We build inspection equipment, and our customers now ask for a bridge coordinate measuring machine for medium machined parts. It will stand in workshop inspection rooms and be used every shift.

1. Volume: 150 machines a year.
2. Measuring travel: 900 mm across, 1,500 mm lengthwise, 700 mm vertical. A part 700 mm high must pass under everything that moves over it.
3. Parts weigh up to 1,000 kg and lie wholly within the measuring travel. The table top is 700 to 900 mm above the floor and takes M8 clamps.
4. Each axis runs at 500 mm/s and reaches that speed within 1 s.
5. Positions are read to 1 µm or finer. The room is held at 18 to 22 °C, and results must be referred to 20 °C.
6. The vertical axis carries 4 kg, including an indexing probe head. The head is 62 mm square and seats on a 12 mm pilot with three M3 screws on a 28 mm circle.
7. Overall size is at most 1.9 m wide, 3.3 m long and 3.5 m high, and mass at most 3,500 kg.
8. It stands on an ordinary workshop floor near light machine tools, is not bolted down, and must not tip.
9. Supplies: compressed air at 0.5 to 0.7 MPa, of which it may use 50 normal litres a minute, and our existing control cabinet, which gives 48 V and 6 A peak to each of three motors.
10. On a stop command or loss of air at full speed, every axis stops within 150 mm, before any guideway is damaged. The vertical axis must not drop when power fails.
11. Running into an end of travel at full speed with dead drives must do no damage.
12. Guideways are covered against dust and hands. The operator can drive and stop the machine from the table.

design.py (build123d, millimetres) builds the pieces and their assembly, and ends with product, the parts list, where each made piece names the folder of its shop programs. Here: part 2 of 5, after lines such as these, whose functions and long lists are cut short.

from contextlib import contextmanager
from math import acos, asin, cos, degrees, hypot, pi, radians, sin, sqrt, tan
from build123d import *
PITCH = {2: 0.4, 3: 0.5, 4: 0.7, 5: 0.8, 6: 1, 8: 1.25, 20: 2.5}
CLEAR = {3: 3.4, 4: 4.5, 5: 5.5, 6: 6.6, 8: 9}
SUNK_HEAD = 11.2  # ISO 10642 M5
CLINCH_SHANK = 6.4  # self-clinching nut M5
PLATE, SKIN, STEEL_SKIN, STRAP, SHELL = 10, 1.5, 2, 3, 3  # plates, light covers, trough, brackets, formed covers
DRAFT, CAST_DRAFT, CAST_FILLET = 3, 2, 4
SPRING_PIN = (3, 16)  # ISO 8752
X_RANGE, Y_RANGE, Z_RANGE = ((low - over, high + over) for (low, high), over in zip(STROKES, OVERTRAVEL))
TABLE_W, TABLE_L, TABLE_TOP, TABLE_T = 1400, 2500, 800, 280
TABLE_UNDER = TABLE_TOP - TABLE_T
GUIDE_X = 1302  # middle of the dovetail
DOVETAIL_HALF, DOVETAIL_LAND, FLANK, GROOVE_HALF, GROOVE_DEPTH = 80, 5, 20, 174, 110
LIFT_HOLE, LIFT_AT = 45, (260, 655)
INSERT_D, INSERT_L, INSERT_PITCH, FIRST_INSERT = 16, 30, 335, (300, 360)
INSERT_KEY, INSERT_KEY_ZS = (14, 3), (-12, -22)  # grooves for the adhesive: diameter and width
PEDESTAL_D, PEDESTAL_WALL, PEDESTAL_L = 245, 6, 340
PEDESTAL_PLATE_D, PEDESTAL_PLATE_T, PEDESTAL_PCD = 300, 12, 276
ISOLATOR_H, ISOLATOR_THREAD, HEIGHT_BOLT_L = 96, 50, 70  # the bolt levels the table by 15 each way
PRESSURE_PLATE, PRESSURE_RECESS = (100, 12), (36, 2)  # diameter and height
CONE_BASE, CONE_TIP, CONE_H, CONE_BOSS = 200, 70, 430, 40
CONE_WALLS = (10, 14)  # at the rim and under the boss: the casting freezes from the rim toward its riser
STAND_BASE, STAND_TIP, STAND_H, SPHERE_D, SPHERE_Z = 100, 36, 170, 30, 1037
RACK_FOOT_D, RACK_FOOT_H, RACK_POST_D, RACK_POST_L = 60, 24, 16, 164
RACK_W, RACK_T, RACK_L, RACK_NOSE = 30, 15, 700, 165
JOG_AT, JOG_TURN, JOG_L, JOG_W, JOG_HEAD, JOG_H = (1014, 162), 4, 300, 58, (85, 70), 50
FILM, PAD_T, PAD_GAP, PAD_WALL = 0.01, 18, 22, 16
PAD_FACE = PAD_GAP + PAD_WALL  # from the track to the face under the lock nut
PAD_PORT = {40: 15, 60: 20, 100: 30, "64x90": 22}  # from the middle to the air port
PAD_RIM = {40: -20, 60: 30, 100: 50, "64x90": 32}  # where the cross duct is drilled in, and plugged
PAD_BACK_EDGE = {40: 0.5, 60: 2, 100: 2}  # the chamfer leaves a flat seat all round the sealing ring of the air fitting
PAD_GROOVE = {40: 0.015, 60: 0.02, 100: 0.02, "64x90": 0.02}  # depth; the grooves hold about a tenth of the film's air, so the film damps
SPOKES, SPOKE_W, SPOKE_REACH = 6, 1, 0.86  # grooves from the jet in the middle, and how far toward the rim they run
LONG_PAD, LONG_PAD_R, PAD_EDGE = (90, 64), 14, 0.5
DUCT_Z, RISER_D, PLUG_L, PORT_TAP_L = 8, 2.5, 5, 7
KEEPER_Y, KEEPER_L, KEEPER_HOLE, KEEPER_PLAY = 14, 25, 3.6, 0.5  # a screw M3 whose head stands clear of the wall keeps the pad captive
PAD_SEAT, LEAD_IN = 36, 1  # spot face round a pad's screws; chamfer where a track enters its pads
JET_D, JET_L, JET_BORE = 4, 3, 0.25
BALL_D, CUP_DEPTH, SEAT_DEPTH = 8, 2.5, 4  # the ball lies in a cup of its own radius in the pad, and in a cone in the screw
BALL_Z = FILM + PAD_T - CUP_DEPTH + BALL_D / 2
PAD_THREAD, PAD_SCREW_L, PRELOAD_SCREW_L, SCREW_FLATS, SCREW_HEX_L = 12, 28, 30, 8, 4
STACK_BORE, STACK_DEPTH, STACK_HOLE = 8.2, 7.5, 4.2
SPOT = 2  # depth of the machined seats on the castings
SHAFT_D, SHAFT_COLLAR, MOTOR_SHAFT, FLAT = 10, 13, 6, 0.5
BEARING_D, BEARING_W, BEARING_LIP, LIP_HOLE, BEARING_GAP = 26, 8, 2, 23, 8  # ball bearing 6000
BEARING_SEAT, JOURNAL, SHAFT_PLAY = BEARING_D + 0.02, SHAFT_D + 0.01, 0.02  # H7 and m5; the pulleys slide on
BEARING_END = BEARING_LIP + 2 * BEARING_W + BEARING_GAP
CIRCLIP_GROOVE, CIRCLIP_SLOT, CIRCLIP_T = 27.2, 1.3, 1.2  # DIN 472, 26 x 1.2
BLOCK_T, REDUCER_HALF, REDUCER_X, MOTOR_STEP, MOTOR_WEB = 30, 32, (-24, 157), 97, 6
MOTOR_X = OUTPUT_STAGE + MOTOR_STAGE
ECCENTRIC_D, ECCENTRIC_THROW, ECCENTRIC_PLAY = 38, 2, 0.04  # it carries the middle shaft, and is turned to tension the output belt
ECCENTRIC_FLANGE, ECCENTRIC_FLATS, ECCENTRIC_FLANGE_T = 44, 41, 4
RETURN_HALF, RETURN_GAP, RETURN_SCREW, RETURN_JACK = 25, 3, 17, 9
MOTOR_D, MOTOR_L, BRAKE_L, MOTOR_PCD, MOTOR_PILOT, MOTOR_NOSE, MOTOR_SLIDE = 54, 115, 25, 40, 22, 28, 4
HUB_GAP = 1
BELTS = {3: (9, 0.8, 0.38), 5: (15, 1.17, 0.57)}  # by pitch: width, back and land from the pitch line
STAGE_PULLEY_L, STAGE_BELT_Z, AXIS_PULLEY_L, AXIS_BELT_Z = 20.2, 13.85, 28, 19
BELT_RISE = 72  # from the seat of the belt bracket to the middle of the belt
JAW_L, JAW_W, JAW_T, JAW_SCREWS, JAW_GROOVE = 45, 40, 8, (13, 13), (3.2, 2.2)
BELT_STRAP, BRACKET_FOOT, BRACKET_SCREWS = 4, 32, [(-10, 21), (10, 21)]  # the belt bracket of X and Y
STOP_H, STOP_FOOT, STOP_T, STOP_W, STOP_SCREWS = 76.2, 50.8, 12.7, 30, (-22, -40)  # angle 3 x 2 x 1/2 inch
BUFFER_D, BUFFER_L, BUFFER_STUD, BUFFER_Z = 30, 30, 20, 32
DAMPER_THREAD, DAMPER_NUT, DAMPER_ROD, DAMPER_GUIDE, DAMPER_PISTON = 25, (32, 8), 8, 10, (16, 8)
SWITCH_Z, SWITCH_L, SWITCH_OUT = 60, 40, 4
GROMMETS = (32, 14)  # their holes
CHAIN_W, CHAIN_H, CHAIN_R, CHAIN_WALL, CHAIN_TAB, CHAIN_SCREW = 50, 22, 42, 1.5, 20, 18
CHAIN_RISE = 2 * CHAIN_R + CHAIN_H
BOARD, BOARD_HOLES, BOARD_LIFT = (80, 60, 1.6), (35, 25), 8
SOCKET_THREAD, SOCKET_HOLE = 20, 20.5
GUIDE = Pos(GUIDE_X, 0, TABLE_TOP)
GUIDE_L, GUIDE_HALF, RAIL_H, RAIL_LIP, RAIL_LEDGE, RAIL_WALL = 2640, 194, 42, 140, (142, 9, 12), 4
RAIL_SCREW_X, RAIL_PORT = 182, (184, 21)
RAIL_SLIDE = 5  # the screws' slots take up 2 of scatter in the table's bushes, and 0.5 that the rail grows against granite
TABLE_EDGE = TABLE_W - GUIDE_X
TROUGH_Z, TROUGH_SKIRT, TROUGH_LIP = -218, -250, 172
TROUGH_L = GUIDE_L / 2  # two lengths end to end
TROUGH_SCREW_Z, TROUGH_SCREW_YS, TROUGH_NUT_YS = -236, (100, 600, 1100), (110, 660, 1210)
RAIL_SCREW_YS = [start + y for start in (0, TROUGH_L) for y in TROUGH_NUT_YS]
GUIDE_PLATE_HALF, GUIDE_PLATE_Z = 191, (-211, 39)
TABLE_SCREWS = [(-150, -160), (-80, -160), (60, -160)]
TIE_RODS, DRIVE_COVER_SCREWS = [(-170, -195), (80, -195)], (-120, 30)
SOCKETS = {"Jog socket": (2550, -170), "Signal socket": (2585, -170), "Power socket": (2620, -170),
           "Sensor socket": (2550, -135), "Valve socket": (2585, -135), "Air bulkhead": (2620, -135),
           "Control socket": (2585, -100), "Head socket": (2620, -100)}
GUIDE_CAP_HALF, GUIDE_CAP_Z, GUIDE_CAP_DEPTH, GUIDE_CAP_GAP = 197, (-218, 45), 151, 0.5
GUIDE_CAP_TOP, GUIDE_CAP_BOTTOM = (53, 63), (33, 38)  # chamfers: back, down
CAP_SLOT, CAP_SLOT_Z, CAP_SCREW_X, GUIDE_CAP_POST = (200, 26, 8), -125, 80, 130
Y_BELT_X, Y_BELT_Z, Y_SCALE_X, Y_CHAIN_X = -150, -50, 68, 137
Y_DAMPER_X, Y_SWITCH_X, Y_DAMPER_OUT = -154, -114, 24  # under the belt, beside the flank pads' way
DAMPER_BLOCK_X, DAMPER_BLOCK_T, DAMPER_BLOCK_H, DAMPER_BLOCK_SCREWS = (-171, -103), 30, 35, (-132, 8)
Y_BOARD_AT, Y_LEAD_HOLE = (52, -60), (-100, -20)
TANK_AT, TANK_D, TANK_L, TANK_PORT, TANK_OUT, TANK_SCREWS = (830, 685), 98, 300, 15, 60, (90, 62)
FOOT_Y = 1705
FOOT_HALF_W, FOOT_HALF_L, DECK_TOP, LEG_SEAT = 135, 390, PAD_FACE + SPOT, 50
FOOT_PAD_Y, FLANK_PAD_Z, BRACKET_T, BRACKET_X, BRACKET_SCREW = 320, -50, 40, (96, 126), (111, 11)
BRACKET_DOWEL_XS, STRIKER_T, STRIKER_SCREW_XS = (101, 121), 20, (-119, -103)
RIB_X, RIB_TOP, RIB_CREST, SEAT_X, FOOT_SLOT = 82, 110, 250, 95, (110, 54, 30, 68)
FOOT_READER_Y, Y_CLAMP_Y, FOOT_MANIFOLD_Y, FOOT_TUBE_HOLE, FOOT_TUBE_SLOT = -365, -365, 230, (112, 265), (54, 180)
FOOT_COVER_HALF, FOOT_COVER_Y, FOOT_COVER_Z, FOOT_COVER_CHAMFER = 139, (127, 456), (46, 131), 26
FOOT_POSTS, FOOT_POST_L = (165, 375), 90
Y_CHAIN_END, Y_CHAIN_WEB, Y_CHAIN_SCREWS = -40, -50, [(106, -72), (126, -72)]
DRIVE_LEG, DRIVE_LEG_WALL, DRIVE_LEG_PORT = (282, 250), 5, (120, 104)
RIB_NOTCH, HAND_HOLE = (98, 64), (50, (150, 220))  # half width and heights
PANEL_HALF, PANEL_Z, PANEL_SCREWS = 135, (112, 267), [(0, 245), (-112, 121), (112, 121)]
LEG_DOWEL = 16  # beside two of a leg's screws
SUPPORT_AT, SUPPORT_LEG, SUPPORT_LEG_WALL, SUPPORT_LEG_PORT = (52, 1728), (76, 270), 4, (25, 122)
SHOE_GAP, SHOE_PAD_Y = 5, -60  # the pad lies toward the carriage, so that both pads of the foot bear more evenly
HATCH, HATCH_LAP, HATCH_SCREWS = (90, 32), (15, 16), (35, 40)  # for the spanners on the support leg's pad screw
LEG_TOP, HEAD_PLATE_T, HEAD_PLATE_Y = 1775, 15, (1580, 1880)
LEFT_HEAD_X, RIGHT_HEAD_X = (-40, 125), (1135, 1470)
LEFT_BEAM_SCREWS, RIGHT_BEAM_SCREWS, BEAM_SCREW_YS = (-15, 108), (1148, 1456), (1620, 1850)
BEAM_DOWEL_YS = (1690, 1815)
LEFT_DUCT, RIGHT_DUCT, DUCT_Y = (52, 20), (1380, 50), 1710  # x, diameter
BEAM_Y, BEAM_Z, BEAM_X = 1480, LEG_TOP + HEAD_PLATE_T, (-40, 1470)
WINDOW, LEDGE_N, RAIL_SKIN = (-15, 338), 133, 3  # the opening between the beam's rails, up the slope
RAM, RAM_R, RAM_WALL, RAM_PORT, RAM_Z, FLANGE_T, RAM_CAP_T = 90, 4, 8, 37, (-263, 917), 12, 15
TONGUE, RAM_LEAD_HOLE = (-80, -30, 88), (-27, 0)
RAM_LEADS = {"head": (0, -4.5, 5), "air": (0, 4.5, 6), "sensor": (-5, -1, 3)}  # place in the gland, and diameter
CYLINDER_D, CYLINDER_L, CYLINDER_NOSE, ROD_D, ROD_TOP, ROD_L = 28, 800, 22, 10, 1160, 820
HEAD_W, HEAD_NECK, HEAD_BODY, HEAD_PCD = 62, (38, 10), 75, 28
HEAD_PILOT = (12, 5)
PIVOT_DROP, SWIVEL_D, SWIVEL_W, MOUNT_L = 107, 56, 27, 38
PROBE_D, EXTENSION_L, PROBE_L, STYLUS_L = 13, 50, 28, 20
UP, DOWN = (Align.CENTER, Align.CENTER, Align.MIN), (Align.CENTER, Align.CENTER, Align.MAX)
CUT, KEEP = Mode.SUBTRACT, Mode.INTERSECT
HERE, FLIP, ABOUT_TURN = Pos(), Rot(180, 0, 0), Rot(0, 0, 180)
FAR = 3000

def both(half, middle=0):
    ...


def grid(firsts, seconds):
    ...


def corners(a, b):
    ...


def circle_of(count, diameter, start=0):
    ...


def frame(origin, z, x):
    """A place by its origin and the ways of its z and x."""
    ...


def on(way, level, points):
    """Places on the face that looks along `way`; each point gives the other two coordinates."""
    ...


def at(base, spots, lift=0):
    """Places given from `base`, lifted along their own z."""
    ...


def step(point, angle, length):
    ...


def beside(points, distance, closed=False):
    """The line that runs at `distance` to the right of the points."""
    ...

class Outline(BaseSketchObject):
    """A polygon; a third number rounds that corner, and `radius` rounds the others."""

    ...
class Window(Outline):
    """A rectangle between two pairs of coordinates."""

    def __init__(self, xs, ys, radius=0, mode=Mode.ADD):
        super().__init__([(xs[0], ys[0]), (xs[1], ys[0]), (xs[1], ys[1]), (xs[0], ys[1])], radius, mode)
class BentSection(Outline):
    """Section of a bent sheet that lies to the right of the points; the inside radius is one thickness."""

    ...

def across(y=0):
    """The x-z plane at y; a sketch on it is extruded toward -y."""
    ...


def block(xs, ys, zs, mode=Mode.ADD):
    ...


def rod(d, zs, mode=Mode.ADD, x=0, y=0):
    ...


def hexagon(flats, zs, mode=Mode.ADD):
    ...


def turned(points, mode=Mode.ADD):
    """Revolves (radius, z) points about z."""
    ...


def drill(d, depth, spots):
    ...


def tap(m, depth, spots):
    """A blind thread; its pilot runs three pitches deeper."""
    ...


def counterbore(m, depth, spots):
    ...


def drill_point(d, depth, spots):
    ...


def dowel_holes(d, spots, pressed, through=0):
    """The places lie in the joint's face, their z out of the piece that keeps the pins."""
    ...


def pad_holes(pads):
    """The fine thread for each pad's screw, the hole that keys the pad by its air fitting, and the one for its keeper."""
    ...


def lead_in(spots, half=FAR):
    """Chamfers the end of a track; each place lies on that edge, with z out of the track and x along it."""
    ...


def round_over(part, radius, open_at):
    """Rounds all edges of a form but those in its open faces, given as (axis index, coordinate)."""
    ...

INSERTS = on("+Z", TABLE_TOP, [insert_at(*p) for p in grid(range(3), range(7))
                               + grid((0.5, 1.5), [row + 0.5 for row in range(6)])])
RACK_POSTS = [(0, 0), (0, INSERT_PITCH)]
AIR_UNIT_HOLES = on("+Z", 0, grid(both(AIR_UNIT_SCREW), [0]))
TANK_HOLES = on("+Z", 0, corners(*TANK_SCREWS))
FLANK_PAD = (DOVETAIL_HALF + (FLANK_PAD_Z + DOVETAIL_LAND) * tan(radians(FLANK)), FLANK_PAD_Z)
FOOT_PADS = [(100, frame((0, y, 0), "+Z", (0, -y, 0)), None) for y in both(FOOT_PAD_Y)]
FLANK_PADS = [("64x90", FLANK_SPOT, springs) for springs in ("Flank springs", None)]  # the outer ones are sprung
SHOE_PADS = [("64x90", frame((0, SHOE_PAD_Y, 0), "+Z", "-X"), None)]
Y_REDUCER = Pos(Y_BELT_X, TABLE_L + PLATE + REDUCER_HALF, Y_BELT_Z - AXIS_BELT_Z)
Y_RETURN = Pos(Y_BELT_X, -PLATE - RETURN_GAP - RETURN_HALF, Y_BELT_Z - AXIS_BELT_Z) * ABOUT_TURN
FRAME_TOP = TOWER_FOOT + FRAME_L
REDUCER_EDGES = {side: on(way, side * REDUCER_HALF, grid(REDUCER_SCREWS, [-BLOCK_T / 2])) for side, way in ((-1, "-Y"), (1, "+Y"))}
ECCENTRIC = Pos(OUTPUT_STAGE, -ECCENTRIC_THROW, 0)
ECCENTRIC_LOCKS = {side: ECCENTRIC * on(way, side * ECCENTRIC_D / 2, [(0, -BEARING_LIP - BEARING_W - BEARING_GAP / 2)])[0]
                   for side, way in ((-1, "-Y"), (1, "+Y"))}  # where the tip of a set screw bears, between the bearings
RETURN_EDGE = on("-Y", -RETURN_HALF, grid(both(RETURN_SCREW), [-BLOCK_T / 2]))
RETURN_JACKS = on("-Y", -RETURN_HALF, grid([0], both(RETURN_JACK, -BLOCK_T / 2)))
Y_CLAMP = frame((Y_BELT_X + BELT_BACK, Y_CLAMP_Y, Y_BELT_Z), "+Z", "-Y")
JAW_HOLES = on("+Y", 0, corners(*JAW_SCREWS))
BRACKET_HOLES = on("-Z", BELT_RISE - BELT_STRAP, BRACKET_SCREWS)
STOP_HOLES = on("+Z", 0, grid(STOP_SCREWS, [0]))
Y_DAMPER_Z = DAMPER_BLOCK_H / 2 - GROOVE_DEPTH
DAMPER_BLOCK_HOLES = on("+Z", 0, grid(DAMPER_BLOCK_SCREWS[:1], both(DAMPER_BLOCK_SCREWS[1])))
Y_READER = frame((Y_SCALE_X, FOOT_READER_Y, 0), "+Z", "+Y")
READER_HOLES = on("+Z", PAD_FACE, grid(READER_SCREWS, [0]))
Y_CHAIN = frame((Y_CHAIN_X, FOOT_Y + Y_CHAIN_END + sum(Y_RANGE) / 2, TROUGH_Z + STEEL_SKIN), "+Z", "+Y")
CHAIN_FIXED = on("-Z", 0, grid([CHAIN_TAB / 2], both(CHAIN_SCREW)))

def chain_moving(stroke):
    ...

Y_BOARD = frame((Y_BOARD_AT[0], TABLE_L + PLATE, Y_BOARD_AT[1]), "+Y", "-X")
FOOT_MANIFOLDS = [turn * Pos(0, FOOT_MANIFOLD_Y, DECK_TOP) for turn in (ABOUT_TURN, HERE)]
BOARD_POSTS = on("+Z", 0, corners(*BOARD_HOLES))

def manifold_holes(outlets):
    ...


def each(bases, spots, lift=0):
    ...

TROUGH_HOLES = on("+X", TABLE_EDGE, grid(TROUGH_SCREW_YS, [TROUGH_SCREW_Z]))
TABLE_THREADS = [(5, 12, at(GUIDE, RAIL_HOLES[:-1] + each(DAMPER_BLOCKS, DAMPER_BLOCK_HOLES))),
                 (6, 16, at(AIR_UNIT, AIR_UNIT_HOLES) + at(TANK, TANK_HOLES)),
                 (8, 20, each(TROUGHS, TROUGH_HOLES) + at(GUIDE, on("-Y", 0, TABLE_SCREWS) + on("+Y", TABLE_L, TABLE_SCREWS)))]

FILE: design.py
def make_air_unit():
    """In the order of the flow: shut-off valve, two filters, regulator with gauge, solenoid valve with pressure switch."""
    stations = (80, 40, 0, -40, -80)
    with BuildPart() as unit:
        block(both(110), (-20, 45), (0, 3))
        for x in stations:
            block(both(19.5, x), (-70, -30), (3, 45))
        block(both(100), (-65, -20), (0, 10))
        for x, d, y, length in ((stations[0], 26, -30, 16), (stations[3], 30, -30, 34), (stations[4], 24, -30, 22)):
            with Locations(frame((x, y, 28), "+Y", "+X")):  # handle, knob, coil
                Cylinder(d / 2, length, align=UP)
        with Locations(*on("-Y", -70, grid(stations[1:3], [25]))):  # filter bowls
            Cylinder(17, 85, align=UP)
        rod(40, (45, 65), x=stations[3], y=-50)  # gauge
        drill(CLEAR[6], 3, at(HERE, AIR_UNIT_HOLES, 3))
    return unit.part


def make_air_tank():
    half, end = TANK_L / 2, TANK_L / 2 + TANK_PORT
    with BuildPart() as tank:
        with BuildSketch(Plane.XY.offset(TANK_OUT)):
            Outline([(-end, 0), (-end, 8), (-half, 8), (-half, TANK_D / 2, 30), (half, TANK_D / 2, 30), (half, 8), (end, 8), (end, 0)])
        revolve(axis=Axis((0, 0, TANK_OUT), (1, 0, 0)))
        for x in both(TANK_SCREWS[0]):  # feet
            block(both(10, x), both(TANK_SCREWS[1] + 9), (0, 3))
            block(both(10, x), both(25), (3, TANK_OUT))
        drill(CLEAR[6], 3, at(HERE, TANK_HOLES, 3))
    return tank.part


def make_socket(mouth):
    with BuildPart() as socket:
        hexagon(24, (0, 4))
        rod(SOCKET_THREAD, (-14, 14))
        rod(mouth, (4, 14), CUT)
    return socket.part


CYLINDER_PORT = Pos(RAM_LEAD_HOLE[0], RAM_LEADS["air"][1], -10)


def make_cylinder():
    x, y, mouth = CYLINDER_PORT.position
    with BuildPart() as cylinder:
        rod(CYLINDER_D, (-CYLINDER_L, 0))
        rod(10, (-30, mouth), x=x, y=y)  # push-in elbow to the room over the piston
        block((x, 0), both(4, y), (-30, -22))
        rod(CYLINDER_NOSE, (0, RAM_CAP_T))
        rod(25, (10 - CYLINDER_L, -20), CUT)
        rod(ROD_D + 0.1, (-20, RAM_CAP_T), CUT)
    return cylinder.part


def make_piston_rod():
    with BuildPart() as piston:
        rod(ROD_D, (-ROD_L, 0))
        rod(24.9, (-ROD_L - 12, -ROD_L))
        rod(6, (-14, 0), CUT)
    return piston.part


WIRE_L = FRAME_TOP - ROD_TOP


def make_hanging_wire():
    with BuildPart() as wire:
        rod(2, (0, WIRE_L))
        rod(6, (-12, 15))
        rod(6, (WIRE_L - 15, WIRE_L + 25))
    return wire.part


# ================================================================ probe head, joystick box and other units
HEAD_HOLES = on("+Z", 0, circle_of(3, HEAD_PCD, 60))
HEAD_DOWEL = on("-Z", 0, [(HEAD_PCD / 2, 0)])
PIVOT = Pos(0, 0, -PIVOT_DROP)
PROBE_MOUNT = frame((0, MOUNT_L, 0), "+Y", "+X")


def make_head_body():
    with BuildPart() as body:
        with BuildSketch(Plane.XY.offset(-HEAD_BODY)):
            RectangleRounded(HEAD_W, HEAD_W, 8)
        extrude(amount=HEAD_BODY - HEAD_NECK[1])
        chamfer(body.faces().sort_by(Axis.Z)[-1].edges(), 5)
        rod(HEAD_NECK[0], (-HEAD_NECK[1], 0))
        rod(HEAD_PILOT[0], (0, HEAD_PILOT[1]))
        chamfer(body.edges().sort_by(Axis.Z)[-1], 0.5)
        dowel_holes(3, HEAD_DOWEL, False)
        rod(30.1, (-HEAD_BODY, 20 - HEAD_BODY), CUT)
        rod(40.1, (20 - HEAD_BODY, 26.2 - HEAD_BODY), CUT)
        drill(3, 10, HEAD_HOLES)
        drill(5, 3, on("-Y", -HEAD_W / 2, [(0, 12 - HEAD_BODY)]))  # lamp
    return body.part


def make_head_lamp():
    with BuildPart() as lamp:
        rod(5, (-3, 1.5))
        fillet(lamp.edges().sort_by(Axis.Z)[-1], 1.4)
    return lamp.part


def make_head_rotor():
    top = PIVOT_DROP - HEAD_BODY
    with BuildPart() as rotor:
        rod(SWIVEL_D, (0, top - 0.5))
        Sphere(SWIVEL_D / 2)
        block(both(SWIVEL_W / 2 + 0.3), both(SWIVEL_D), (-SWIVEL_D, SWIVEL_D / 2 - 8), CUT)
        with Locations(Rot(0, 90, 0)):
            Cylinder(SWIVEL_D / 2 - 2.5, SWIVEL_W + 0.6, mode=CUT)
            Cylinder(6.05, 44, mode=CUT)
        rod(30, (top - 0.5, top + 20.1))
        rod(40, (top + 20.1, top + 26.1))
    return rotor.part


def make_head_swivel():
    with BuildPart() as swivel:
        with Locations(Rot(0, 90, 0)):
            Cylinder(SWIVEL_D / 2 - 3, SWIVEL_W)
            Cylinder(6, 43.8)
        with Locations(PROBE_MOUNT):
            Cylinder(11, MOUNT_L, align=DOWN)
        drill(8, 7, [PROBE_MOUNT])
    return swivel.part


def make_extension():
    with BuildPart() as bar:
        rod(PROBE_D, (0, EXTENSION_L))
        rod(8, (-5, 0))
        rod(8, (EXTENSION_L - 7, EXTENSION_L), CUT)
    return bar.part


def make_probe():
    with BuildPart() as probe:
        turned([(0, -5), (4, -5), (4, 0), (PROBE_D / 2, 0), (PROBE_D / 2, PROBE_L - 5), (2.5, PROBE_L), (0, PROBE_L)])
        rod(2, (PROBE_L - 4, PROBE_L), CUT)
    return probe.part


def make_stylus():
    with BuildPart() as stylus:
        turned([(0, -3), (1, -3), (1, 0), (1.5, 0), (1.5, 4), (0.8, 7), (0.8, STYLUS_L), (0, STYLUS_L)])
        with Locations((0, 0, STYLUS_L)):
            Sphere(2)
    return stylus.part


def jog_plan(inset):
    half, head, neck = JOG_W / 2 - inset, JOG_HEAD[0] / 2 - inset, JOG_L - JOG_HEAD[1]
    side = [(half, inset), (half, neck - 20), (head, neck + inset), (head, JOG_L - inset)]
    return side + [(-x, y) for x, y in side[::-1]]


def make_jog_box():
    with BuildPart() as box:
        with BuildSketch():
            Outline(jog_plan(0), 12)
        extrude(amount=JOG_H)
        with Locations(frame((0, 0, JOG_H / 2), "-Y", "+X")):  # the lead's sleeve
            Cone(8, 5, 25, align=UP)
    return box.part


def make_jog_panel():
    with BuildPart() as panel:
        with BuildSketch():
            Outline(jog_plan(2), 10)
        extrude(amount=4)
        with Locations(*grid((-14, 0, 14), [17, *range(105, 215, 20)])):  # keys
            Box(10, 13, 5, align=UP)
    return panel.part


def make_joystick():
    with BuildPart() as stick:
        turned([(0, 0), (26, 0), (26, 4), (17, 10), (17, 15), (6, 26), (6, 40), (12, 48, 4), (14, 74, 8), (0, 74)])
    return stick.part


def make_stop_collar():
    with BuildPart() as collar:
        turned([(0, 0), (25, 0), (25, 3), (15, 3), (15, 14), (0, 14)])
    return collar.part


def make_stop_button():
    with BuildPart() as button:
        turned([(0, 0), (11, 0), (11, 10), (20, 13), (20, 25, 6), (0, 25)])
    return button.part


def make_part_sensor():
    with BuildPart() as sensor:
        rod(44, (0, 22))
        chamfer(sensor.edges().sort_by(Axis.Z)[-1], 5)
    return sensor.part


SPHERE_RISE = SPHERE_Z - TABLE_TOP - STAND_H


def make_sphere_stem():
    with BuildPart() as stem:
        turned([(0, -12), (4, -12), (4, 0), (10, 0), (10, 18), (5, 26), (5, SPHERE_RISE), (0, SPHERE_RISE)])
        with Locations((0, 0, SPHERE_RISE)):
            Sphere(SPHERE_D / 2, mode=CUT)
    return stem.part


def make_sphere():
    with BuildPart() as sphere:
        Sphere(SPHERE_D / 2)
    return sphere.part


# ================================================================ table and supports
def make_table():
    root = DOVETAIL_HALF - (GROOVE_DEPTH - DOVETAIL_LAND) * tan(radians(FLANK))
    flank = [(DOVETAIL_HALF, 0), (DOVETAIL_HALF, -DOVETAIL_LAND), (root, -GROOVE_DEPTH)]
    guide = [(-GROOVE_HALF, 0), (-GROOVE_HALF, -GROOVE_DEPTH), *[(-x, z) for x, z in flank[::-1]], *flank, (TABLE_EDGE, -GROOVE_DEPTH)]
    with BuildPart() as table:
        with BuildSketch(across(TABLE_L)):
            Outline([(0, TABLE_UNDER), (0, TABLE_TOP), *[(GUIDE_X + x, TABLE_TOP + z) for x, z in guide], (TABLE_W, TABLE_UNDER)])
        extrude(amount=TABLE_L)
        chamfer(table.faces().sort_by(Axis.X)[0].edges(), 3)
        lead_in([GUIDE * frame((0, 0, 0), "+Z", "+Y")], DOVETAIL_HALF)
        lead_in([GUIDE * frame((side * FLANK_PAD[0], 0, FLANK_PAD_Z), (side, 0, -tan(radians(FLANK))), "+Y") for side in (-1, 1)], LONG_PAD[0] / 2)
        drill(INSERT_D + 0.2, INSERT_L, INSERTS)
        drill(LIFT_HOLE, 120, on("-Y", 0, [LIFT_AT]))
        for m, depth, spots in TABLE_THREADS:  # the table comes with these threaded bushes bonded in
            drill(m, depth, spots)
    return table.part


def make_table_insert():
    half = INSERT_D / 2
    with BuildPart() as insert:
        turned([(0, 0), (half - 0.5, 0), (half, -0.5), (half, 0.5 - INSERT_L), (half - 0.5, -INSERT_L), (0, -INSERT_L)])
        root, width = INSERT_KEY[0] / 2, INSERT_KEY[1]
        for z in INSERT_KEY_ZS:
            turned([(root, z), (half, z), (half, z + width), (root, z + width)], CUT)
        tap(8, 20, [HERE])
    return insert.part


def make_table_plug():
    with BuildPart() as plug:
        rod(LIFT_HOLE, (-12, 0))
        rod(LIFT_HOLE + 5, (0, 1.5))
        rod(LIFT_HOLE - 4, (-12, 0), CUT)
    return plug.part


PEDESTAL_HOLES = on("+Z", PEDESTAL_PLATE_T, circle_of(4, PEDESTAL_PCD, 45))
PEDESTAL_H = PEDESTAL_L + 2 * PEDESTAL_PLATE_T


def make_pedestal_tube():
    with BuildPart() as tube:
        rod(PEDESTAL_D, (0, PEDESTAL_L))
        rod(PEDESTAL_D - 2 * PEDESTAL_WALL, (0, PEDESTAL_L), CUT)
    return tube.part


def make_pedestal_plate():
    with BuildPart() as plate:
        rod(PEDESTAL_PLATE_D, (0, PEDESTAL_PLATE_T))
        rod(60, (0, PEDESTAL_PLATE_T), CUT)  # vent
        drill(8, PEDESTAL_PLATE_T, PEDESTAL_HOLES)
    return plate.part


def make_isolator():
    height = ISOLATOR_H
    with BuildPart() as isolator:
        turned([(0, 0), (PEDESTAL_PLATE_D / 2, 0), (PEDESTAL_PLATE_D / 2, 8), (125, 8), (125, height - 22, 10), (85, height - 22), (85, height), (0, height)])
        drill(CLEAR[8], 8, at(HERE, PEDESTAL_HOLES, 8 - PEDESTAL_PLATE_T))
        drill(20, ISOLATOR_THREAD, [Pos(0, 0, height)])
    return isolator.part


def make_pressure_plate():
    with BuildPart() as plate:
        rod(PRESSURE_PLATE[0], (0, PRESSURE_PLATE[1]))
        drill(*PRESSURE_RECESS, [FLIP])  # the height bolt's greased head turns in here
    return plate.part


def cone_hollow():
    """Radius and height of the hollow's mouth and of its top."""
    top, (thin, thick) = CONE_H - CONE_BOSS, CONE_WALLS
    return (CONE_BASE / 2 - thin, 0), (CONE_BASE / 2 - thick - (CONE_BASE - CONE_TIP) / 2 * top / CONE_H, top)


def make_cone():
    mouth, top = cone_hollow()
    with BuildPart() as cone:
        turned([mouth, (CONE_BASE / 2, 0), (CONE_TIP / 2, CONE_H), (0, CONE_H), (0, top[1]), (*top, 10)])
        drill(20, CONE_BOSS, [Pos(0, 0, CONE_H)])
    return cone.part


def make_sphere_stand():
    with BuildPart() as stand:
        turned([(0, 0), (STAND_BASE / 2, 0), (STAND_BASE / 2, 25), (STAND_TIP / 2, STAND_H - 15), (STAND_TIP / 2, STAND_H), (0, STAND_H)])
        tap(8, 18, [Pos(0, 0, STAND_H), FLIP])
    return stand.part


def make_rack_foot():
    with BuildPart() as foot:
        rod(RACK_FOOT_D, (0, RACK_FOOT_H))
        chamfer(foot.edges().sort_by(Axis.Z)[-1], 6)
        drill(CLEAR[8], RACK_FOOT_H, [Pos(0, 0, RACK_FOOT_H)])
    return foot.part


def make_rack_post():
    with BuildPart() as post:
        rod(RACK_POST_D, (0, RACK_POST_L))
        tap(8, 18, [FLIP])
        tap(6, 15, [Pos(0, 0, RACK_POST_L)])
    return post.part


def make_rack_bar():
    with BuildPart() as bar:
        block(both(RACK_W / 2), (-RACK_NOSE, RACK_L - RACK_NOSE), (0, RACK_T))
        counterbore(6, RACK_T, on("+Z", RACK_T, RACK_POSTS))
        drill(8, RACK_T, on("+Z", RACK_T, grid([0], range(60 - RACK_NOSE, RACK_L - RACK_NOSE - 30, 80))))  # spare probes park here
    return bar.part


# ================================================================ air bearings
def spoke_ends(size):
    length, width = LONG_PAD if size == "64x90" else (size, size)
    return [(x * width, y * length) for x, y in circle_of(SPOKES, SPOKE_REACH, 90)]


def duct_mouth(size):
    rim = PAD_RIM[size]
    return frame((rim, 0, DUCT_Z), "+X" if rim > 0 else "-X", "+Z")


def duct_length(size):
    """The cross duct passes both the port and the middle."""
    return max(abs(PAD_RIM[size]), PAD_PORT[size] - PAD_RIM[size]) + 1


def pad_ways(size):
    """The ball's cup, the keeper's thread, and the air's way from the M5 port to the jet in the middle and out along the grooves."""
    with Locations((0, 0, BALL_Z - FILM)):
        Sphere(BALL_D / 2, mode=CUT)
    tap(3, 6, [Pos(0, KEEPER_Y, PAD_T)])
    for mouth, length in ((Pos(PAD_PORT[size], 0, PAD_T), PAD_T - DUCT_Z), (duct_mouth(size), duct_length(size))):
        drill(5, PORT_TAP_L, [mouth])
        drill(5 - PITCH[5], length, [mouth])
    drill_point(5 - PITCH[5], duct_length(size), [duct_mouth(size)])
    drill(RISER_D, DUCT_Z, [FLIP])
    drill(JET_D + 0.05, JET_L + PAD_GROOVE[size], [FLIP])
    with BuildSketch() as grooves:
        for end in spoke_ends(size)[:SPOKES // 2]:  # each slot is two opposite grooves
            SlotCenterPoint((0, 0), end, SPOKE_W)
    extrude(grooves.sketch, PAD_GROOVE[size], mode=CUT)


def make_pad(size):
    half, edge = size / 2, PAD_BACK_EDGE[size]
    with BuildPart() as pad:
        turned([(0, 0), (half - PAD_EDGE, 0), (half, PAD_EDGE), (half, PAD_T - edge), (half - edge, PAD_T), (0, PAD_T)])
        pad_ways(size)
    return pad.part


def long_pad_plan(inset=0):
    length, width = LONG_PAD
    return RectangleRounded(width - 2 * inset, length - 2 * inset, LONG_PAD_R - inset)


def make_long_pad():
    with BuildPart() as pad:
        with BuildSketch():
            long_pad_plan()
        extrude(amount=PAD_T)
        chamfer(pad.edges().group_by(Axis.Z)[0], PAD_EDGE)
        pad_ways("64x90")
    return pad.part


def screw_blank(length, seat):
    """A fine-thread screw with a hexagon for a spanner at its end; `seat` is the outline of its hollow tip."""
    half, shoulder = PAD_THREAD / 2, length - SCREW_HEX_L
    turned([*seat, (half - 0.7, 0), (half, 0.7), (half, shoulder - 0.7), (half - 0.7, shoulder), (0, shoulder)])
    hexagon(SCREW_FLATS, (shoulder, length))


def make_pad_screw():
    with BuildPart() as screw:
        screw_blank(PAD_SCREW_L, [(0, SEAT_DEPTH), (SEAT_DEPTH, 0)])
    return screw.part


def make_preload_screw():
    with BuildPart() as screw:
        screw_blank(PRELOAD_SCREW_L, [(0, STACK_DEPTH), (STACK_BORE / 2, STACK_DEPTH), (STACK_BORE / 2, 0)])
    return screw.part


# ================================================================ drive pieces of all three axes
def bearing_seat(y=0, mouth=BLOCK_T):
    spots = on("-Z", -mouth, [(0, y)])
    drill(LIP_HOLE, mouth, spots)
    drill(BEARING_SEAT, mouth - BEARING_LIP, spots)
    drill(CIRCLIP_GROOVE, CIRCLIP_SLOT, at(HERE, spots, BEARING_END + CIRCLIP_SLOT - mouth))
    with Locations(*spots):  # lead-in
        Cone(BEARING_SEAT / 2, BEARING_SEAT / 2 + 0.5, 0.5, align=DOWN, mode=CUT)


ECCENTRIC_SEAT = ECCENTRIC_D + ECCENTRIC_PLAY


def make_eccentric():
    half, flange, under = ECCENTRIC_D / 2, ECCENTRIC_FLANGE / 2, -BLOCK_T - ECCENTRIC_FLANGE_T
    with BuildPart() as sleeve:
        turned([(0, 0), (half - 0.5, 0), (half, -0.5), (half, -BLOCK_T), (flange, -BLOCK_T), (flange, under), (0, under)])
        block(both(ECCENTRIC_FLATS / 2), both(FAR), both(FAR), KEEP)  # for a spanner
        bearing_seat(ECCENTRIC_THROW, -under)
    return sleeve.part


def make_reducer_block():
    with BuildPart() as housing:
        block(REDUCER_X, both(REDUCER_HALF), (-BLOCK_T, 0))
        block((MOTOR_STEP, REDUCER_X[1]), both(REDUCER_HALF), (-BLOCK_T, -MOTOR_WEB), CUT)
        bearing_seat()
        drill(ECCENTRIC_SEAT, BLOCK_T, [ECCENTRIC])
        with Locations(ECCENTRIC * Pos(0, 0, -BLOCK_T) * FLIP):  # lead-in
            Cone(ECCENTRIC_SEAT / 2, ECCENTRIC_SEAT / 2 + 0.5, 0.5, align=DOWN, mode=CUT)
        drill(6, ECCENTRIC_D / 2, at(HERE, ECCENTRIC_LOCKS.values(), ECCENTRIC_D / 2 - 1))  # the edge that is free takes the set screw
        with BuildSketch():  # the motor slides in these slots to tension its belt
            with Locations((MOTOR_X, 0)):
                SlotCenterToCenter(MOTOR_SLIDE, MOTOR_PILOT + 0.2)
                with Locations(*circle_of(4, MOTOR_PCD, 45)):
                    SlotCenterToCenter(MOTOR_SLIDE, CLEAR[4])
        extrude(amount=-MOTOR_WEB, mode=CUT)
        tap(6, 12, REDUCER_EDGES[-1] + REDUCER_EDGES[1])
    return housing.part


def make_return_block():
    with BuildPart() as housing:
        block(both(RETURN_HALF), both(RETURN_HALF), (-BLOCK_T, 0))
        bearing_seat()
        tap(6, 16, RETURN_EDGE)
    return housing.part


LOWER_HUB = -BLOCK_T - ECCENTRIC_FLANGE_T - HUB_GAP - AXIS_PULLEY_L  # under the block the hubs point outward, and the belt runs close in
SHAFT_ENDS = {"Output shaft": (LOWER_HUB, HUB_GAP + AXIS_PULLEY_L), "Middle shaft": (LOWER_HUB, HUB_GAP + STAGE_PULLEY_L),
              "Return shaft": (-BEARING_END - 2, HUB_GAP + AXIS_PULLEY_L)}
HUB_L = 8
COLLAR_Z = (-BEARING_LIP - BEARING_W - BEARING_GAP, -BEARING_LIP - BEARING_W)
JOURNAL_Z = (-BEARING_END, -BEARING_LIP)


def shaft_outline(name):
    low, high = SHAFT_ENDS[name]
    half, tight = (SHAFT_D - SHAFT_PLAY) / 2, JOURNAL / 2
    return [(0, low), (half - 0.5, low), (half, low + 0.5), (half, JOURNAL_Z[0]), (tight, JOURNAL_Z[0]), (tight, COLLAR_Z[0]),
            (SHAFT_COLLAR / 2, COLLAR_Z[0]), (SHAFT_COLLAR / 2, COLLAR_Z[1]), (tight, COLLAR_Z[1]), (tight, JOURNAL_Z[1]), (half, JOURNAL_Z[1]),
            (half, high - 0.5), (half - 0.5, high), (0, high)]


def shaft_flats(name):
    """The two ends of each flat."""
    return [(z, z + HUB_L) for z in [HUB_GAP] + [LOWER_HUB] * (name == "Output shaft")]


def make_shaft(name):
    with BuildPart() as shaft:
        turned(shaft_outline(name))
        for ends in shaft_flats(name):
            block(both(SHAFT_D), (SHAFT_D / 2 - FLAT, SHAFT_D), ends, CUT)
        if name == "Middle shaft":
            drill(SPRING_PIN[0], SHAFT_D, on("+Y", SHAFT_D / 2, [(0, LOWER_HUB + HUB_L / 2)]))
    return shaft.part


JAW_FACE = -BELTS[5][1] - BELTS[5][2]
JAW_GROOVES = [5 * k for k in range(-4, 5)]


def make_belt_jaw():
    width, depth = JAW_GROOVE
    with BuildPart() as jaw:
        block(both(JAW_L / 2), (JAW_FACE - JAW_T, JAW_FACE), both(JAW_W / 2))
        with BuildSketch(across(JAW_FACE - depth)):  # nine of the belt's teeth lie here, and the next ones clear the ends
            with Locations(*grid(JAW_GROOVES, [0])):
                RectangleRounded(width, BELTS[5][0] + 4, 1.5)
        extrude(amount=-depth, mode=CUT)
        drill(4, JAW_T, at(HERE, JAW_HOLES, JAW_FACE))
    return jaw.part


def make_belt_bracket():
    """Stiff along the belt and yielding across it; the holes in its foot take screws or self-clinching nuts."""
    with BuildPart() as bracket:
        with BuildSketch(Plane.YZ):
            BentSection([(0, -JAW_W / 2), (0, BELT_RISE), (BRACKET_FOOT, BELT_RISE)], BELT_STRAP)
        extrude(amount=JAW_L / 2, both=True)
        drill(CLEAR[4], BELT_STRAP, at(HERE, JAW_HOLES, BELT_STRAP))
        drill(CLINCH_SHANK, BELT_STRAP, BRACKET_HOLES)
    return bracket.part


def make_stop_bracket():
    """A length of angle; its back faces the travel."""
    with BuildPart() as bracket:
        with BuildSketch(Plane.XZ):
            Outline([(0, 0), (STOP_FOOT, 0), (STOP_FOOT, STOP_T), (STOP_T, STOP_T), (STOP_T, STOP_H), (0, STOP_H)])
        extrude(amount=STOP_W / 2, both=True)
        drill(8, STOP_T, on("-X", 0, [(0, BUFFER_Z)]))
        drill(PAD_THREAD, STOP_T, on("-X", 0, [(0, SWITCH_Z)]))
        drill(CLEAR[5], STOP_T, at(ABOUT_TURN, STOP_HOLES, STOP_T))
    return bracket.part


DAMPER_BLOCK_FACE = on("+Y", DAMPER_BLOCK_T / 2, grid((Y_DAMPER_X, Y_SWITCH_X), [DAMPER_BLOCK_H / 2]))


def make_damper_block():
    with BuildPart() as holder:
        block(DAMPER_BLOCK_X, both(DAMPER_BLOCK_T / 2), (0, DAMPER_BLOCK_H))
        for d, spot in zip((DAMPER_THREAD, PAD_THREAD), DAMPER_BLOCK_FACE):
            drill(d, DAMPER_BLOCK_T, [spot])
        counterbore(5, DAMPER_BLOCK_H, at(HERE, DAMPER_BLOCK_HOLES, DAMPER_BLOCK_H))
    return holder.part


def make_striker():
    """It hangs from the foot's middle and reaches under the belt, so that each damper meets it with its whole face."""
    inner, outer = (-x for x in BRACKET_X)
    low, high = both(DAMPER_BLOCK_H / 2 - 2.5, Y_DAMPER_Z)
    tip = Y_DAMPER_X - DAMPER_THREAD / 2 - 2.5
    with BuildPart() as striker:
        with BuildSketch(Plane.XZ):
            Outline([(inner, PAD_GAP), (outer, PAD_GAP), (outer, high, 8), (tip, high, 3), (tip, low, 3), (inner, low, 3)])
        extrude(amount=STRIKER_T / 2, both=True)
        tap(6, 20, on("+Z", PAD_GAP, grid(STRIKER_SCREW_XS, [0])))
    return striker.part


def make_junction_board():
    with BuildPart() as board:
        Box(*BOARD, align=UP)
        drill(3.2, BOARD[2], at(HERE, BOARD_POSTS, BOARD[2]))
    return board.part


# ================================================================ guide housing
RAIL_SLOTS = grid([RAIL_SCREW_X], [y - GUIDE_L / 2 for y in RAIL_SCREW_YS])


def make_guide_rail():
    ledge, under, over = RAIL_LEDGE
    lip, inner, outer = RAIL_H - RAIL_SKIN, GROOVE_HALF + RAIL_WALL, GUIDE_HALF - RAIL_WALL
    with BuildPart() as rail:
        with BuildSketch(Plane.XZ):
            Outline([(GROOVE_HALF, 0), (GUIDE_HALF, 0), (GUIDE_HALF, RAIL_H, 3), (RAIL_LIP, RAIL_H), (RAIL_LIP, lip), (GROOVE_HALF, lip),
                     (GROOVE_HALF, over), (ledge, over), (ledge, under), (GROOVE_HALF, under)], 0.5)
            for zs in ((RAIL_WALL, RAIL_PORT[1] - 5), (RAIL_PORT[1] + 5, RAIL_H - 5)):
                Window((inner, outer), zs, 1, mode=CUT)
            with Locations(RAIL_PORT):
                Circle((5 - PITCH[5]) / 2, mode=CUT)
        extrude(amount=GUIDE_L / 2, both=True)
        drill(5, 12, on("-Y", -GUIDE_L / 2, [RAIL_PORT]) + on("+Y", GUIDE_L / 2, [RAIL_PORT]))
        with BuildSketch():  # countersunk slots; the front plate sets the rail lengthwise
            with Locations(*RAIL_SLOTS):
                SlotCenterToCenter(RAIL_SLIDE, CLEAR[5], 90)
        extrude(amount=RAIL_H, mode=CUT)
        top = rail.faces().sort_by(Axis.Z)[-1]
        chamfer([edge for slot in top.inner_wires() for edge in slot.edges()], (SUNK_HEAD - CLEAR[5]) / 2)
    return rail.part

TROUGH_NUTS = on("-Z", -STEEL_SKIN, grid([RAIL_SCREW_X], TROUGH_NUT_YS))
COVER_NUT = on("-Z", -STEEL_SKIN, [(-RAIL_SCREW_X, RAIL_SCREW_YS[-1])])
DRIVE_COVER_HOLES = on("-Z", TROUGH_Z, grid(DRIVE_COVER_SCREWS, [TABLE_L + PLATE / 2]))
SOCKET_SPOTS = dict(zip(SOCKETS, on("-X", -GUIDE_HALF, SOCKETS.values())))


def make_trough():
    floor, wall = TROUGH_Z + STEEL_SKIN, GUIDE_HALF - STEEL_SKIN
    with BuildPart() as trough:
        with BuildSketch(across(TROUGH_L)):
            BentSection([(TABLE_EDGE, TROUGH_SKIRT), (TABLE_EDGE, floor), (wall, floor), (wall, -STEEL_SKIN), (TROUGH_LIP, -STEEL_SKIN)], STEEL_SKIN)
        extrude(amount=TROUGH_L)
        drill(CLEAR[8], STEEL_SKIN, at(HERE, TROUGH_HOLES, STEEL_SKIN))
        drill(CLINCH_SHANK, STEEL_SKIN, TROUGH_NUTS)
        drill(CLEAR[4], STEEL_SKIN, at(Y_CHAIN, CHAIN_FIXED, STEEL_SKIN))
    return trough.part


def make_drive_cover():
    with BuildPart() as cover:
        with BuildSketch(across(GUIDE_L)):
            BentSection([(TABLE_EDGE, TROUGH_Z), (-GUIDE_HALF, TROUGH_Z), (-GUIDE_HALF, 0), (-TROUGH_LIP, 0)], STEEL_SKIN)
        extrude(amount=GUIDE_L - TABLE_L)
        drill(CLINCH_SHANK, STEEL_SKIN, COVER_NUT)
        drill(CLEAR[4], STEEL_SKIN, DRIVE_COVER_HOLES)
        drill(SOCKET_HOLE, STEEL_SKIN, SOCKET_SPOTS.values())
    return cover.part


RAIL_ENDS = grid(both(RAIL_PORT[0]), [RAIL_PORT[1]])
CAP_POSTS = grid(both(CAP_SCREW_X), [CAP_SLOT_Z])


def belt_window(middle):
    """The slot in a plate through which both runs of an axis belt pass."""
    with Locations(middle):
        RectangleRounded(52, 24, 5, mode=CUT)


def make_front_plate():
    with BuildPart() as plate:
        with BuildSketch(across(0)):
            Window(both(GUIDE_PLATE_HALF), GUIDE_PLATE_Z, 8)
            belt_window((Y_BELT_X, Y_BELT_Z))
        extrude(amount=PLATE)
        drill(CLEAR[8], PLATE, on("-Y", -PLATE, TABLE_SCREWS))
        drill(CLEAR[5], PLATE, on("-Y", -PLATE, RAIL_ENDS))
        drill(5, PLATE, on("-Y", -PLATE, CAP_POSTS))
        drill(CLEAR[6], PLATE, at(Y_RETURN, RETURN_EDGE, RETURN_GAP + PLATE))
        drill(6, PLATE, at(Y_RETURN, RETURN_JACKS, RETURN_GAP + PLATE))
    return plate.part


def make_tail_plate():
    with BuildPart() as plate:
        with BuildSketch(across(GUIDE_L + PLATE)):
            Window(both(GUIDE_PLATE_HALF), GUIDE_PLATE_Z, 8)
        extrude(amount=PLATE)
        drill(CLEAR[5], PLATE, on("+Y", GUIDE_L + PLATE, RAIL_ENDS + TIE_RODS))
        drill(5, PLATE, on("+Y", GUIDE_L + PLATE, CAP_POSTS))
    return plate.part


def make_drive_plate():
    face = TABLE_L + PLATE
    with BuildPart() as plate:
        with BuildSketch(across(face)):
            Window((STEEL_SKIN - GUIDE_HALF, TABLE_EDGE), (TROUGH_Z + STEEL_SKIN, -5), 5)
            belt_window((Y_BELT_X, Y_BELT_Z))
            with Locations(Y_LEAD_HOLE):
                Circle(GROMMETS[1] / 2, mode=CUT)
        extrude(amount=PLATE)
        drill(CLEAR[8], PLATE, on("+Y", face, TABLE_SCREWS))
        drill(CLEAR[6], PLATE, at(Y_REDUCER, REDUCER_EDGES[-1], PLATE))
        drill(5, PLATE, on("+Y", face, TIE_RODS))
        drill(3, PLATE, at(Y_BOARD, BOARD_POSTS))
        tap(4, 10, at(HERE, DRIVE_COVER_HOLES, -STEEL_SKIN))
    return plate.part


def guide_cap_form(inset=0, skirt=0):
    """The cap's outside, or the face `inset` under it; it is drawn toward -y, and `skirt` lengthens it at the rim."""
    (bottom, top), lean, face = GUIDE_CAP_Z, tan(radians(DRAFT)), -GUIDE_CAP_DEPTH
    side = [(skirt + inset, bottom - (skirt + inset) * lean), (face + GUIDE_CAP_BOTTOM[0], bottom - (face + GUIDE_CAP_BOTTOM[0]) * lean),
            (face, bottom - face * lean + GUIDE_CAP_BOTTOM[1]), (face, top + face * lean - GUIDE_CAP_TOP[1]),
            (face + GUIDE_CAP_TOP[0], top + (face + GUIDE_CAP_TOP[0]) * lean), (skirt + inset, top + (skirt + inset) * lean)]
    half = GUIDE_CAP_HALF - inset
    with BuildPart() as form:
        with BuildSketch(Plane.YZ):
            Outline(beside(side, inset, True))
        extrude(amount=FAR, both=True)
        with BuildSketch():
            Outline([(-half - skirt * lean, skirt), (half + skirt * lean, skirt), (half + face * lean, face), (-half - face * lean, face)])
        extrude(amount=FAR, both=True, mode=KEEP)
        round_over(form, 10 - inset, [(1, skirt)])
        with BuildSketch(across(face + inset + CAP_SLOT[2])):  # the slot that hides the screws
            wider = inset * tan(radians(35))
            with Locations((0, CAP_SLOT_Z)):
                RectangleRounded(CAP_SLOT[0] - 8 + 2 * wider, CAP_SLOT[1] - 8 + 2 * wider, 5 + wider)
        extrude(amount=CAP_SLOT[2], taper=-20, mode=CUT)
    return form.part


def make_guide_cap():
    with BuildPart() as cap:
        add(guide_cap_form())
        add(guide_cap_form(SHELL), mode=CUT)
        block(both(FAR), (-GUIDE_CAP_GAP, FAR), both(FAR), CUT)  # the trimmed rim stands off the housing
        drill(CLEAR[5], SHELL, on("-Y", -PLATE - GUIDE_CAP_POST - SHELL, CAP_POSTS))
    return cap.part


# ================================================================ foot and legs
CAST_STOCK = 3
FOOT_POST_SPOTS = on("+Z", PAD_FACE, grid([0], [side * y for side in (-1, 1) for y in FOOT_POSTS]))
BRACKET_BOLTS = on("+Z", PAD_GAP, grid([BRACKET_SCREW[0]], both(BRACKET_SCREW[1])))
PAD_BRACKETS = [Pos(0, y, 0) * turn for y in both(FOOT_PAD_Y) for turn in (HERE, ABOUT_TURN)]
Y_CLAMP_BOLTS = at(Y_CLAMP, on("+Z", BELT_RISE + PAD_WALL, BRACKET_SCREWS))
BRACKET_DOWELS = on("-Z", PAD_GAP, grid(BRACKET_DOWEL_XS, [0]))
STRIKER_BOLTS = on("+Z", LEG_SEAT, grid(STRIKER_SCREW_XS, [0]))
DRIVE_LEG_DOWELS = [(side * DRIVE_LEG_PORT[0], side * (LEG_DOWEL - DRIVE_LEG_PORT[1])) for side in (-1, 1)]
SUPPORT_LEG_DOWELS = [(side * SUPPORT_LEG_PORT[0], side * (SUPPORT_LEG_PORT[1] - LEG_DOWEL)) for side in (-1, 1)]
CHAIN_ARM_HOLES = on("-Z", PAD_GAP - STRAP, Y_CHAIN_SCREWS)


def rib(root, crest, height):
    """A cast rib from a rectangle on the deck to a smaller one at its crest; each is (xs, ys)."""
    with BuildPart() as ridge:
        for plane, low, high, mode in zip((Plane.XZ, Plane.YZ), root, crest, (Mode.ADD, KEEP)):
            with BuildSketch(plane):
                Outline([(low[0], DECK_TOP), (high[0], height), (high[1], height), (low[1], DECK_TOP)])
            extrude(amount=FAR, both=True, mode=mode)
    add(ridge.part)


def deck(xs, ys):
    """The plate of a casting, with stock under it."""
    with BuildSketch(Plane.XY.offset(PAD_GAP - CAST_STOCK)) as plan:
        Window(xs, ys)
    extrude(plan.sketch, DECK_TOP - PAD_GAP + CAST_STOCK, taper=CAST_DRAFT)


def foot_casting():
    with BuildPart() as casting:
        deck(both(FOOT_HALF_W), both(FOOT_HALF_L + CAST_STOCK + 1))
        rib((both(130), both(129)), (both(129.5), both(128.5)), LEG_SEAT + CAST_STOCK)
        for x in both(RIB_X):  # they run from pad to pad, right through the leg
            rib((both(8, x), both(FOOT_HALF_L - 8)), (both(5.5, x), both(RIB_CREST)), RIB_TOP)
        fillet([e for e in casting.edges() if e.center().Z > DECK_TOP + 1 or e.center().Z > DECK_TOP - 1
                and abs(e.center().X) < FOOT_HALF_W - 2 and abs(e.center().Y) < FOOT_HALF_L], CAST_FILLET - 1)
    return casting.part


def foot_seats():
    """Spot faces on the deck: diameter and places."""
    return [(PAD_SEAT, on("+Z", DECK_TOP, grid([0], both(FOOT_PAD_Y)))), (16, at(HERE, FOOT_POST_SPOTS, SPOT)),
            (16, each(PAD_BRACKETS, BRACKET_BOLTS, DECK_TOP - PAD_GAP)), (8.5, at(Y_READER, READER_HOLES, SPOT)),
            (12, at(HERE, Y_CLAMP_BOLTS, SPOT))]


def make_foot():
    with BuildPart() as foot:
        add(foot_casting())
        block(both(FAR), both(FOOT_HALF_L), (PAD_GAP, FAR), KEEP)
        for side in (-1, 1):  # the leg stands on these two strips
            block((side * SEAT_X, side * FAR), both(135), (LEG_SEAT, FAR), CUT)
        with BuildSketch(Plane.XY.offset(PAD_GAP)):  # cables and air go up into the leg here
            with Locations(FOOT_SLOT[:2]):
                RectangleRounded(*FOOT_SLOT[2:], 10)
            with Locations(*corners(*FOOT_TUBE_SLOT)):
                SlotOverall(64, 14, 90)
        extrude(amount=LEG_SEAT, mode=CUT)
        for d, spots in foot_seats():
            drill(d, SPOT, spots)
        pad_holes(FOOT_PADS)
        drill(CLEAR[8], PAD_WALL, each(PAD_BRACKETS, BRACKET_BOLTS, PAD_WALL))
        drill(CLEAR[8], LEG_SEAT, on("+Z", LEG_SEAT, corners(*DRIVE_LEG_PORT)))
        dowel_holes(6, on("+Z", LEG_SEAT, DRIVE_LEG_DOWELS), True)
        dowel_holes(4, each(PAD_BRACKETS, BRACKET_DOWELS), True)
        drill(CLEAR[6], LEG_SEAT, STRIKER_BOLTS)
        drill(CLEAR[3], PAD_WALL, at(Y_READER, READER_HOLES))
        drill(5, PAD_WALL, FOOT_POST_SPOTS)
        drill(4, DECK_TOP, each(FOOT_MANIFOLDS, manifold_holes(3)))
        drill(CLEAR[8], DECK_TOP, on("+Z", DECK_TOP, corners(*FOOT_TUBE_HOLE)))
        drill(CLEAR[5], PAD_WALL, Y_CLAMP_BOLTS)
        tap(5, 12, at(HERE, CHAIN_ARM_HOLES, -STRAP))
    return foot.part


def pad_bracket_outline():
    """It hangs from the deck and reaches under the flank of the dovetail."""
    up = 90 - FLANK
    near, far = (step(FLANK_PAD, -FLANK, d) for d in (PAD_GAP, PAD_FACE))
    inner, outer = (step(p, up, (x - p[0]) / cos(radians(up))) for p, x in zip((near, far), BRACKET_X))
    return [(BRACKET_X[0], PAD_GAP), (*inner, 12), step(near, up, -22), step(far, up, -22), outer, (BRACKET_X[1], PAD_GAP)]


def make_pad_bracket():
    with BuildPart() as bracket:
        with BuildSketch(Plane.XZ):
            Outline(pad_bracket_outline())
        extrude(amount=BRACKET_T / 2, both=True)
        pad_holes(FLANK_PADS[:1])
        tap(8, 16, BRACKET_BOLTS)
        dowel_holes(4, BRACKET_DOWELS, False)
    return bracket.part


def make_chain_hanger():
    low = TROUGH_Z + STEEL_SKIN + CHAIN_RISE
    left, right = Y_CHAIN_SCREWS[0][0] - 10, Y_CHAIN_SCREWS[1][0] + 9
    with BuildPart() as hanger:
        with BuildSketch(Plane.YZ):
            BentSection([(Y_CHAIN_WEB - 34, PAD_GAP), (Y_CHAIN_WEB, PAD_GAP), (Y_CHAIN_WEB, low + STRAP), (Y_CHAIN_WEB + 34, low + STRAP)], STRAP)
        extrude(amount=FAR)
        with BuildSketch(Plane.XZ):
            near, far = both(CHAIN_W / 2 + 3, Y_CHAIN_X)
            Outline([(left, PAD_GAP), (right, PAD_GAP), (right, -10), (far, low + 20), (far, low), (near, low), (near, low + 20), (left, -10)])
        extrude(amount=FAR, both=True, mode=KEEP)
        drill(CLEAR[5], STRAP, CHAIN_ARM_HOLES)
        drill(CLEAR[4], STRAP, at(Pos(0, -FOOT_Y, 0) * Y_CHAIN, chain_moving(Y_RANGE), STRAP))
    return hanger.part


def foot_cover_form(inset=0, skirt=0):
    """The cover's outside, or the face `inset` under it; `skirt` lengthens it at the rim and at its open end."""
    (near, far), (rim, top), lean = FOOT_COVER_Y, FOOT_COVER_Z, tan(radians(DRAFT))
    with BuildPart() as form:
        with BuildSketch(Plane.XY.offset(rim - skirt)):
            Window(both(FOOT_COVER_HALF - inset + skirt * lean), (0, far - inset + skirt * lean))
        extrude(amount=top - inset - rim + skirt, taper=DRAFT)
        block(both(FAR), (near - skirt, FAR), both(FAR), KEEP)
        chamfer(form.edges().group_by(Axis.Z)[-1].sort_by(Axis.Y)[-1], FOOT_COVER_CHAMFER - 0.55 * inset)
        round_over(form, 9 - inset, [(2, rim - skirt), (1, near - skirt)])
    return form.part


FOOT_COVER_HOLES = on("+Z", FOOT_COVER_Z[1], grid([0], FOOT_POSTS))


def make_foot_cover():
    with BuildPart() as cover:
        add(foot_cover_form())
        add(foot_cover_form(SHELL), mode=CUT)
        drill(CLEAR[5], SHELL, FOOT_COVER_HOLES)
    return cover.part


def make_leg(size, wall, port, dowels, length):
    """A hollow section with a screw port in each corner, and a boss for a dowel beside two of them."""
    with BuildPart() as leg:
        with BuildSketch(mode=Mode.PRIVATE) as hollow:
            Rectangle(size[0] - 2 * wall, size[1] - 2 * wall)
            for x, y in corners(*port):
                with Locations(Pos(x, y) * Rot(0, 0, 45 if x * y > 0 else -45)):
                    Circle(10, mode=CUT)
                    with Locations((30 if x > 0 else -30, 0)):
                        Rectangle(60, 8, mode=CUT)
            with Locations(*dowels):
                Circle(10, mode=CUT)
            fillet(hollow.vertices(), 1)
        with BuildSketch():
            RectangleRounded(*size, wall + 1)
            add(hollow.sketch, mode=CUT)
            with Locations(*corners(*port)):
                Circle(3.4, mode=CUT)
        extrude(amount=length)
        drill(8, 22, on("-Z", 0, corners(*port)) + on("+Z", length, corners(*port)))
        dowel_holes(6, on("+Z", 0, dowels), False)
        dowel_holes(6, on("+Z", length, dowels), True)
    return leg.part


PANEL_HOLES = on("-Y", -DRIVE_LEG[1] / 2 - SKIN, PANEL_SCREWS)


def make_drive_leg():
    with BuildPart() as leg:
        add(make_leg(DRIVE_LEG, DRIVE_LEG_WALL, DRIVE_LEG_PORT, DRIVE_LEG_DOWELS, LEG_TOP - TABLE_TOP - LEG_SEAT))
        with BuildSketch(Plane.XZ):  # the foot's ribs pass here, behind its covers
            Window(both(RIB_NOTCH[0]), both(RIB_NOTCH[1]), 9)
        extrude(amount=FAR, both=True, mode=CUT)
        with BuildSketch(Plane.XZ):  # the leads are drawn up by hand here, behind the panel
            Window(both(HAND_HOLE[0]), [z - LEG_SEAT for z in HAND_HOLE[1]], 15)
        extrude(amount=FAR, mode=CUT)
        drill(4, SKIN + DRIVE_LEG_WALL, at(Pos(0, 0, -LEG_SEAT), PANEL_HOLES))
    return leg.part


def make_leg_panel():
    with BuildPart() as panel:
        with BuildSketch(across(-DRIVE_LEG[1] / 2)):
            Window(both(PANEL_HALF), PANEL_Z, 3)
        extrude(amount=SKIN)
        drill(CLEAR[4], SKIN, PANEL_HOLES)
    return panel.part


HATCH_HOLES = on("+X", SUPPORT_LEG[0] / 2 + SKIN, grid(both(HATCH_SCREWS[0], SHOE_PAD_Y), [HATCH_SCREWS[1]]))


def make_support_leg():
    with BuildPart() as leg:
        add(make_leg(SUPPORT_LEG, SUPPORT_LEG_WALL, SUPPORT_LEG_PORT, SUPPORT_LEG_DOWELS, LEG_TOP - TABLE_TOP - PAD_FACE))
        with BuildSketch(Plane.YZ.offset(SUPPORT_LEG[0] / 2 - SUPPORT_LEG_WALL)):
            Window(both(HATCH[0] / 2, SHOE_PAD_Y), both(HATCH[1]), 9)
        extrude(amount=FAR, mode=CUT)
        drill(4, SKIN + SUPPORT_LEG_WALL, HATCH_HOLES)
    return leg.part


def make_leg_hatch():
    with BuildPart() as hatch:
        with BuildSketch(Plane.YZ.offset(SUPPORT_LEG[0] / 2)):
            Window(both(HATCH[0] / 2 + HATCH_LAP[0], SHOE_PAD_Y), (0, HATCH[1] + HATCH_LAP[1]), 4)
        extrude(amount=SKIN)
        drill(CLEAR[4], SKIN, HATCH_HOLES)
    return hatch.part


SHOE_BOLTS = on("-Z", SHOE_GAP, corners(*SUPPORT_LEG_PORT))


def make_shoe():
    with BuildPart() as shoe:
        with BuildSketch(Plane.XY.offset(SHOE_GAP)):
            RectangleRounded(*SUPPORT_LEG, SUPPORT_LEG_WALL + 1)
        extrude(amount=PAD_FACE - SHOE_GAP)
        with BuildSketch(Plane.XY.offset(SHOE_GAP)):
            with Locations((0, SHOE_PAD_Y)):
                long_pad_plan(-2)
        extrude(amount=PAD_GAP - SHOE_GAP, mode=CUT)
        pad_holes(SHOE_PADS)
        counterbore(8, PAD_FACE, SHOE_BOLTS)
        dowel_holes(6, on("+Z", PAD_FACE, SUPPORT_LEG_DOWELS), True)
    return shoe.part


HEAD_PLATES = {"Left head plate": (LEFT_HEAD_X, SUPPORT_AT, SUPPORT_LEG_PORT, SUPPORT_LEG_DOWELS, LEFT_BEAM_SCREWS, LEFT_DUCT),
               "Right head plate": (RIGHT_HEAD_X, (GUIDE_X, FOOT_Y), DRIVE_LEG_PORT, DRIVE_LEG_DOWELS, RIGHT_BEAM_SCREWS, RIGHT_DUCT)}


def beam_dowels(xs):
    return on("+Z", BEAM_Z, zip(xs, BEAM_DOWEL_YS))
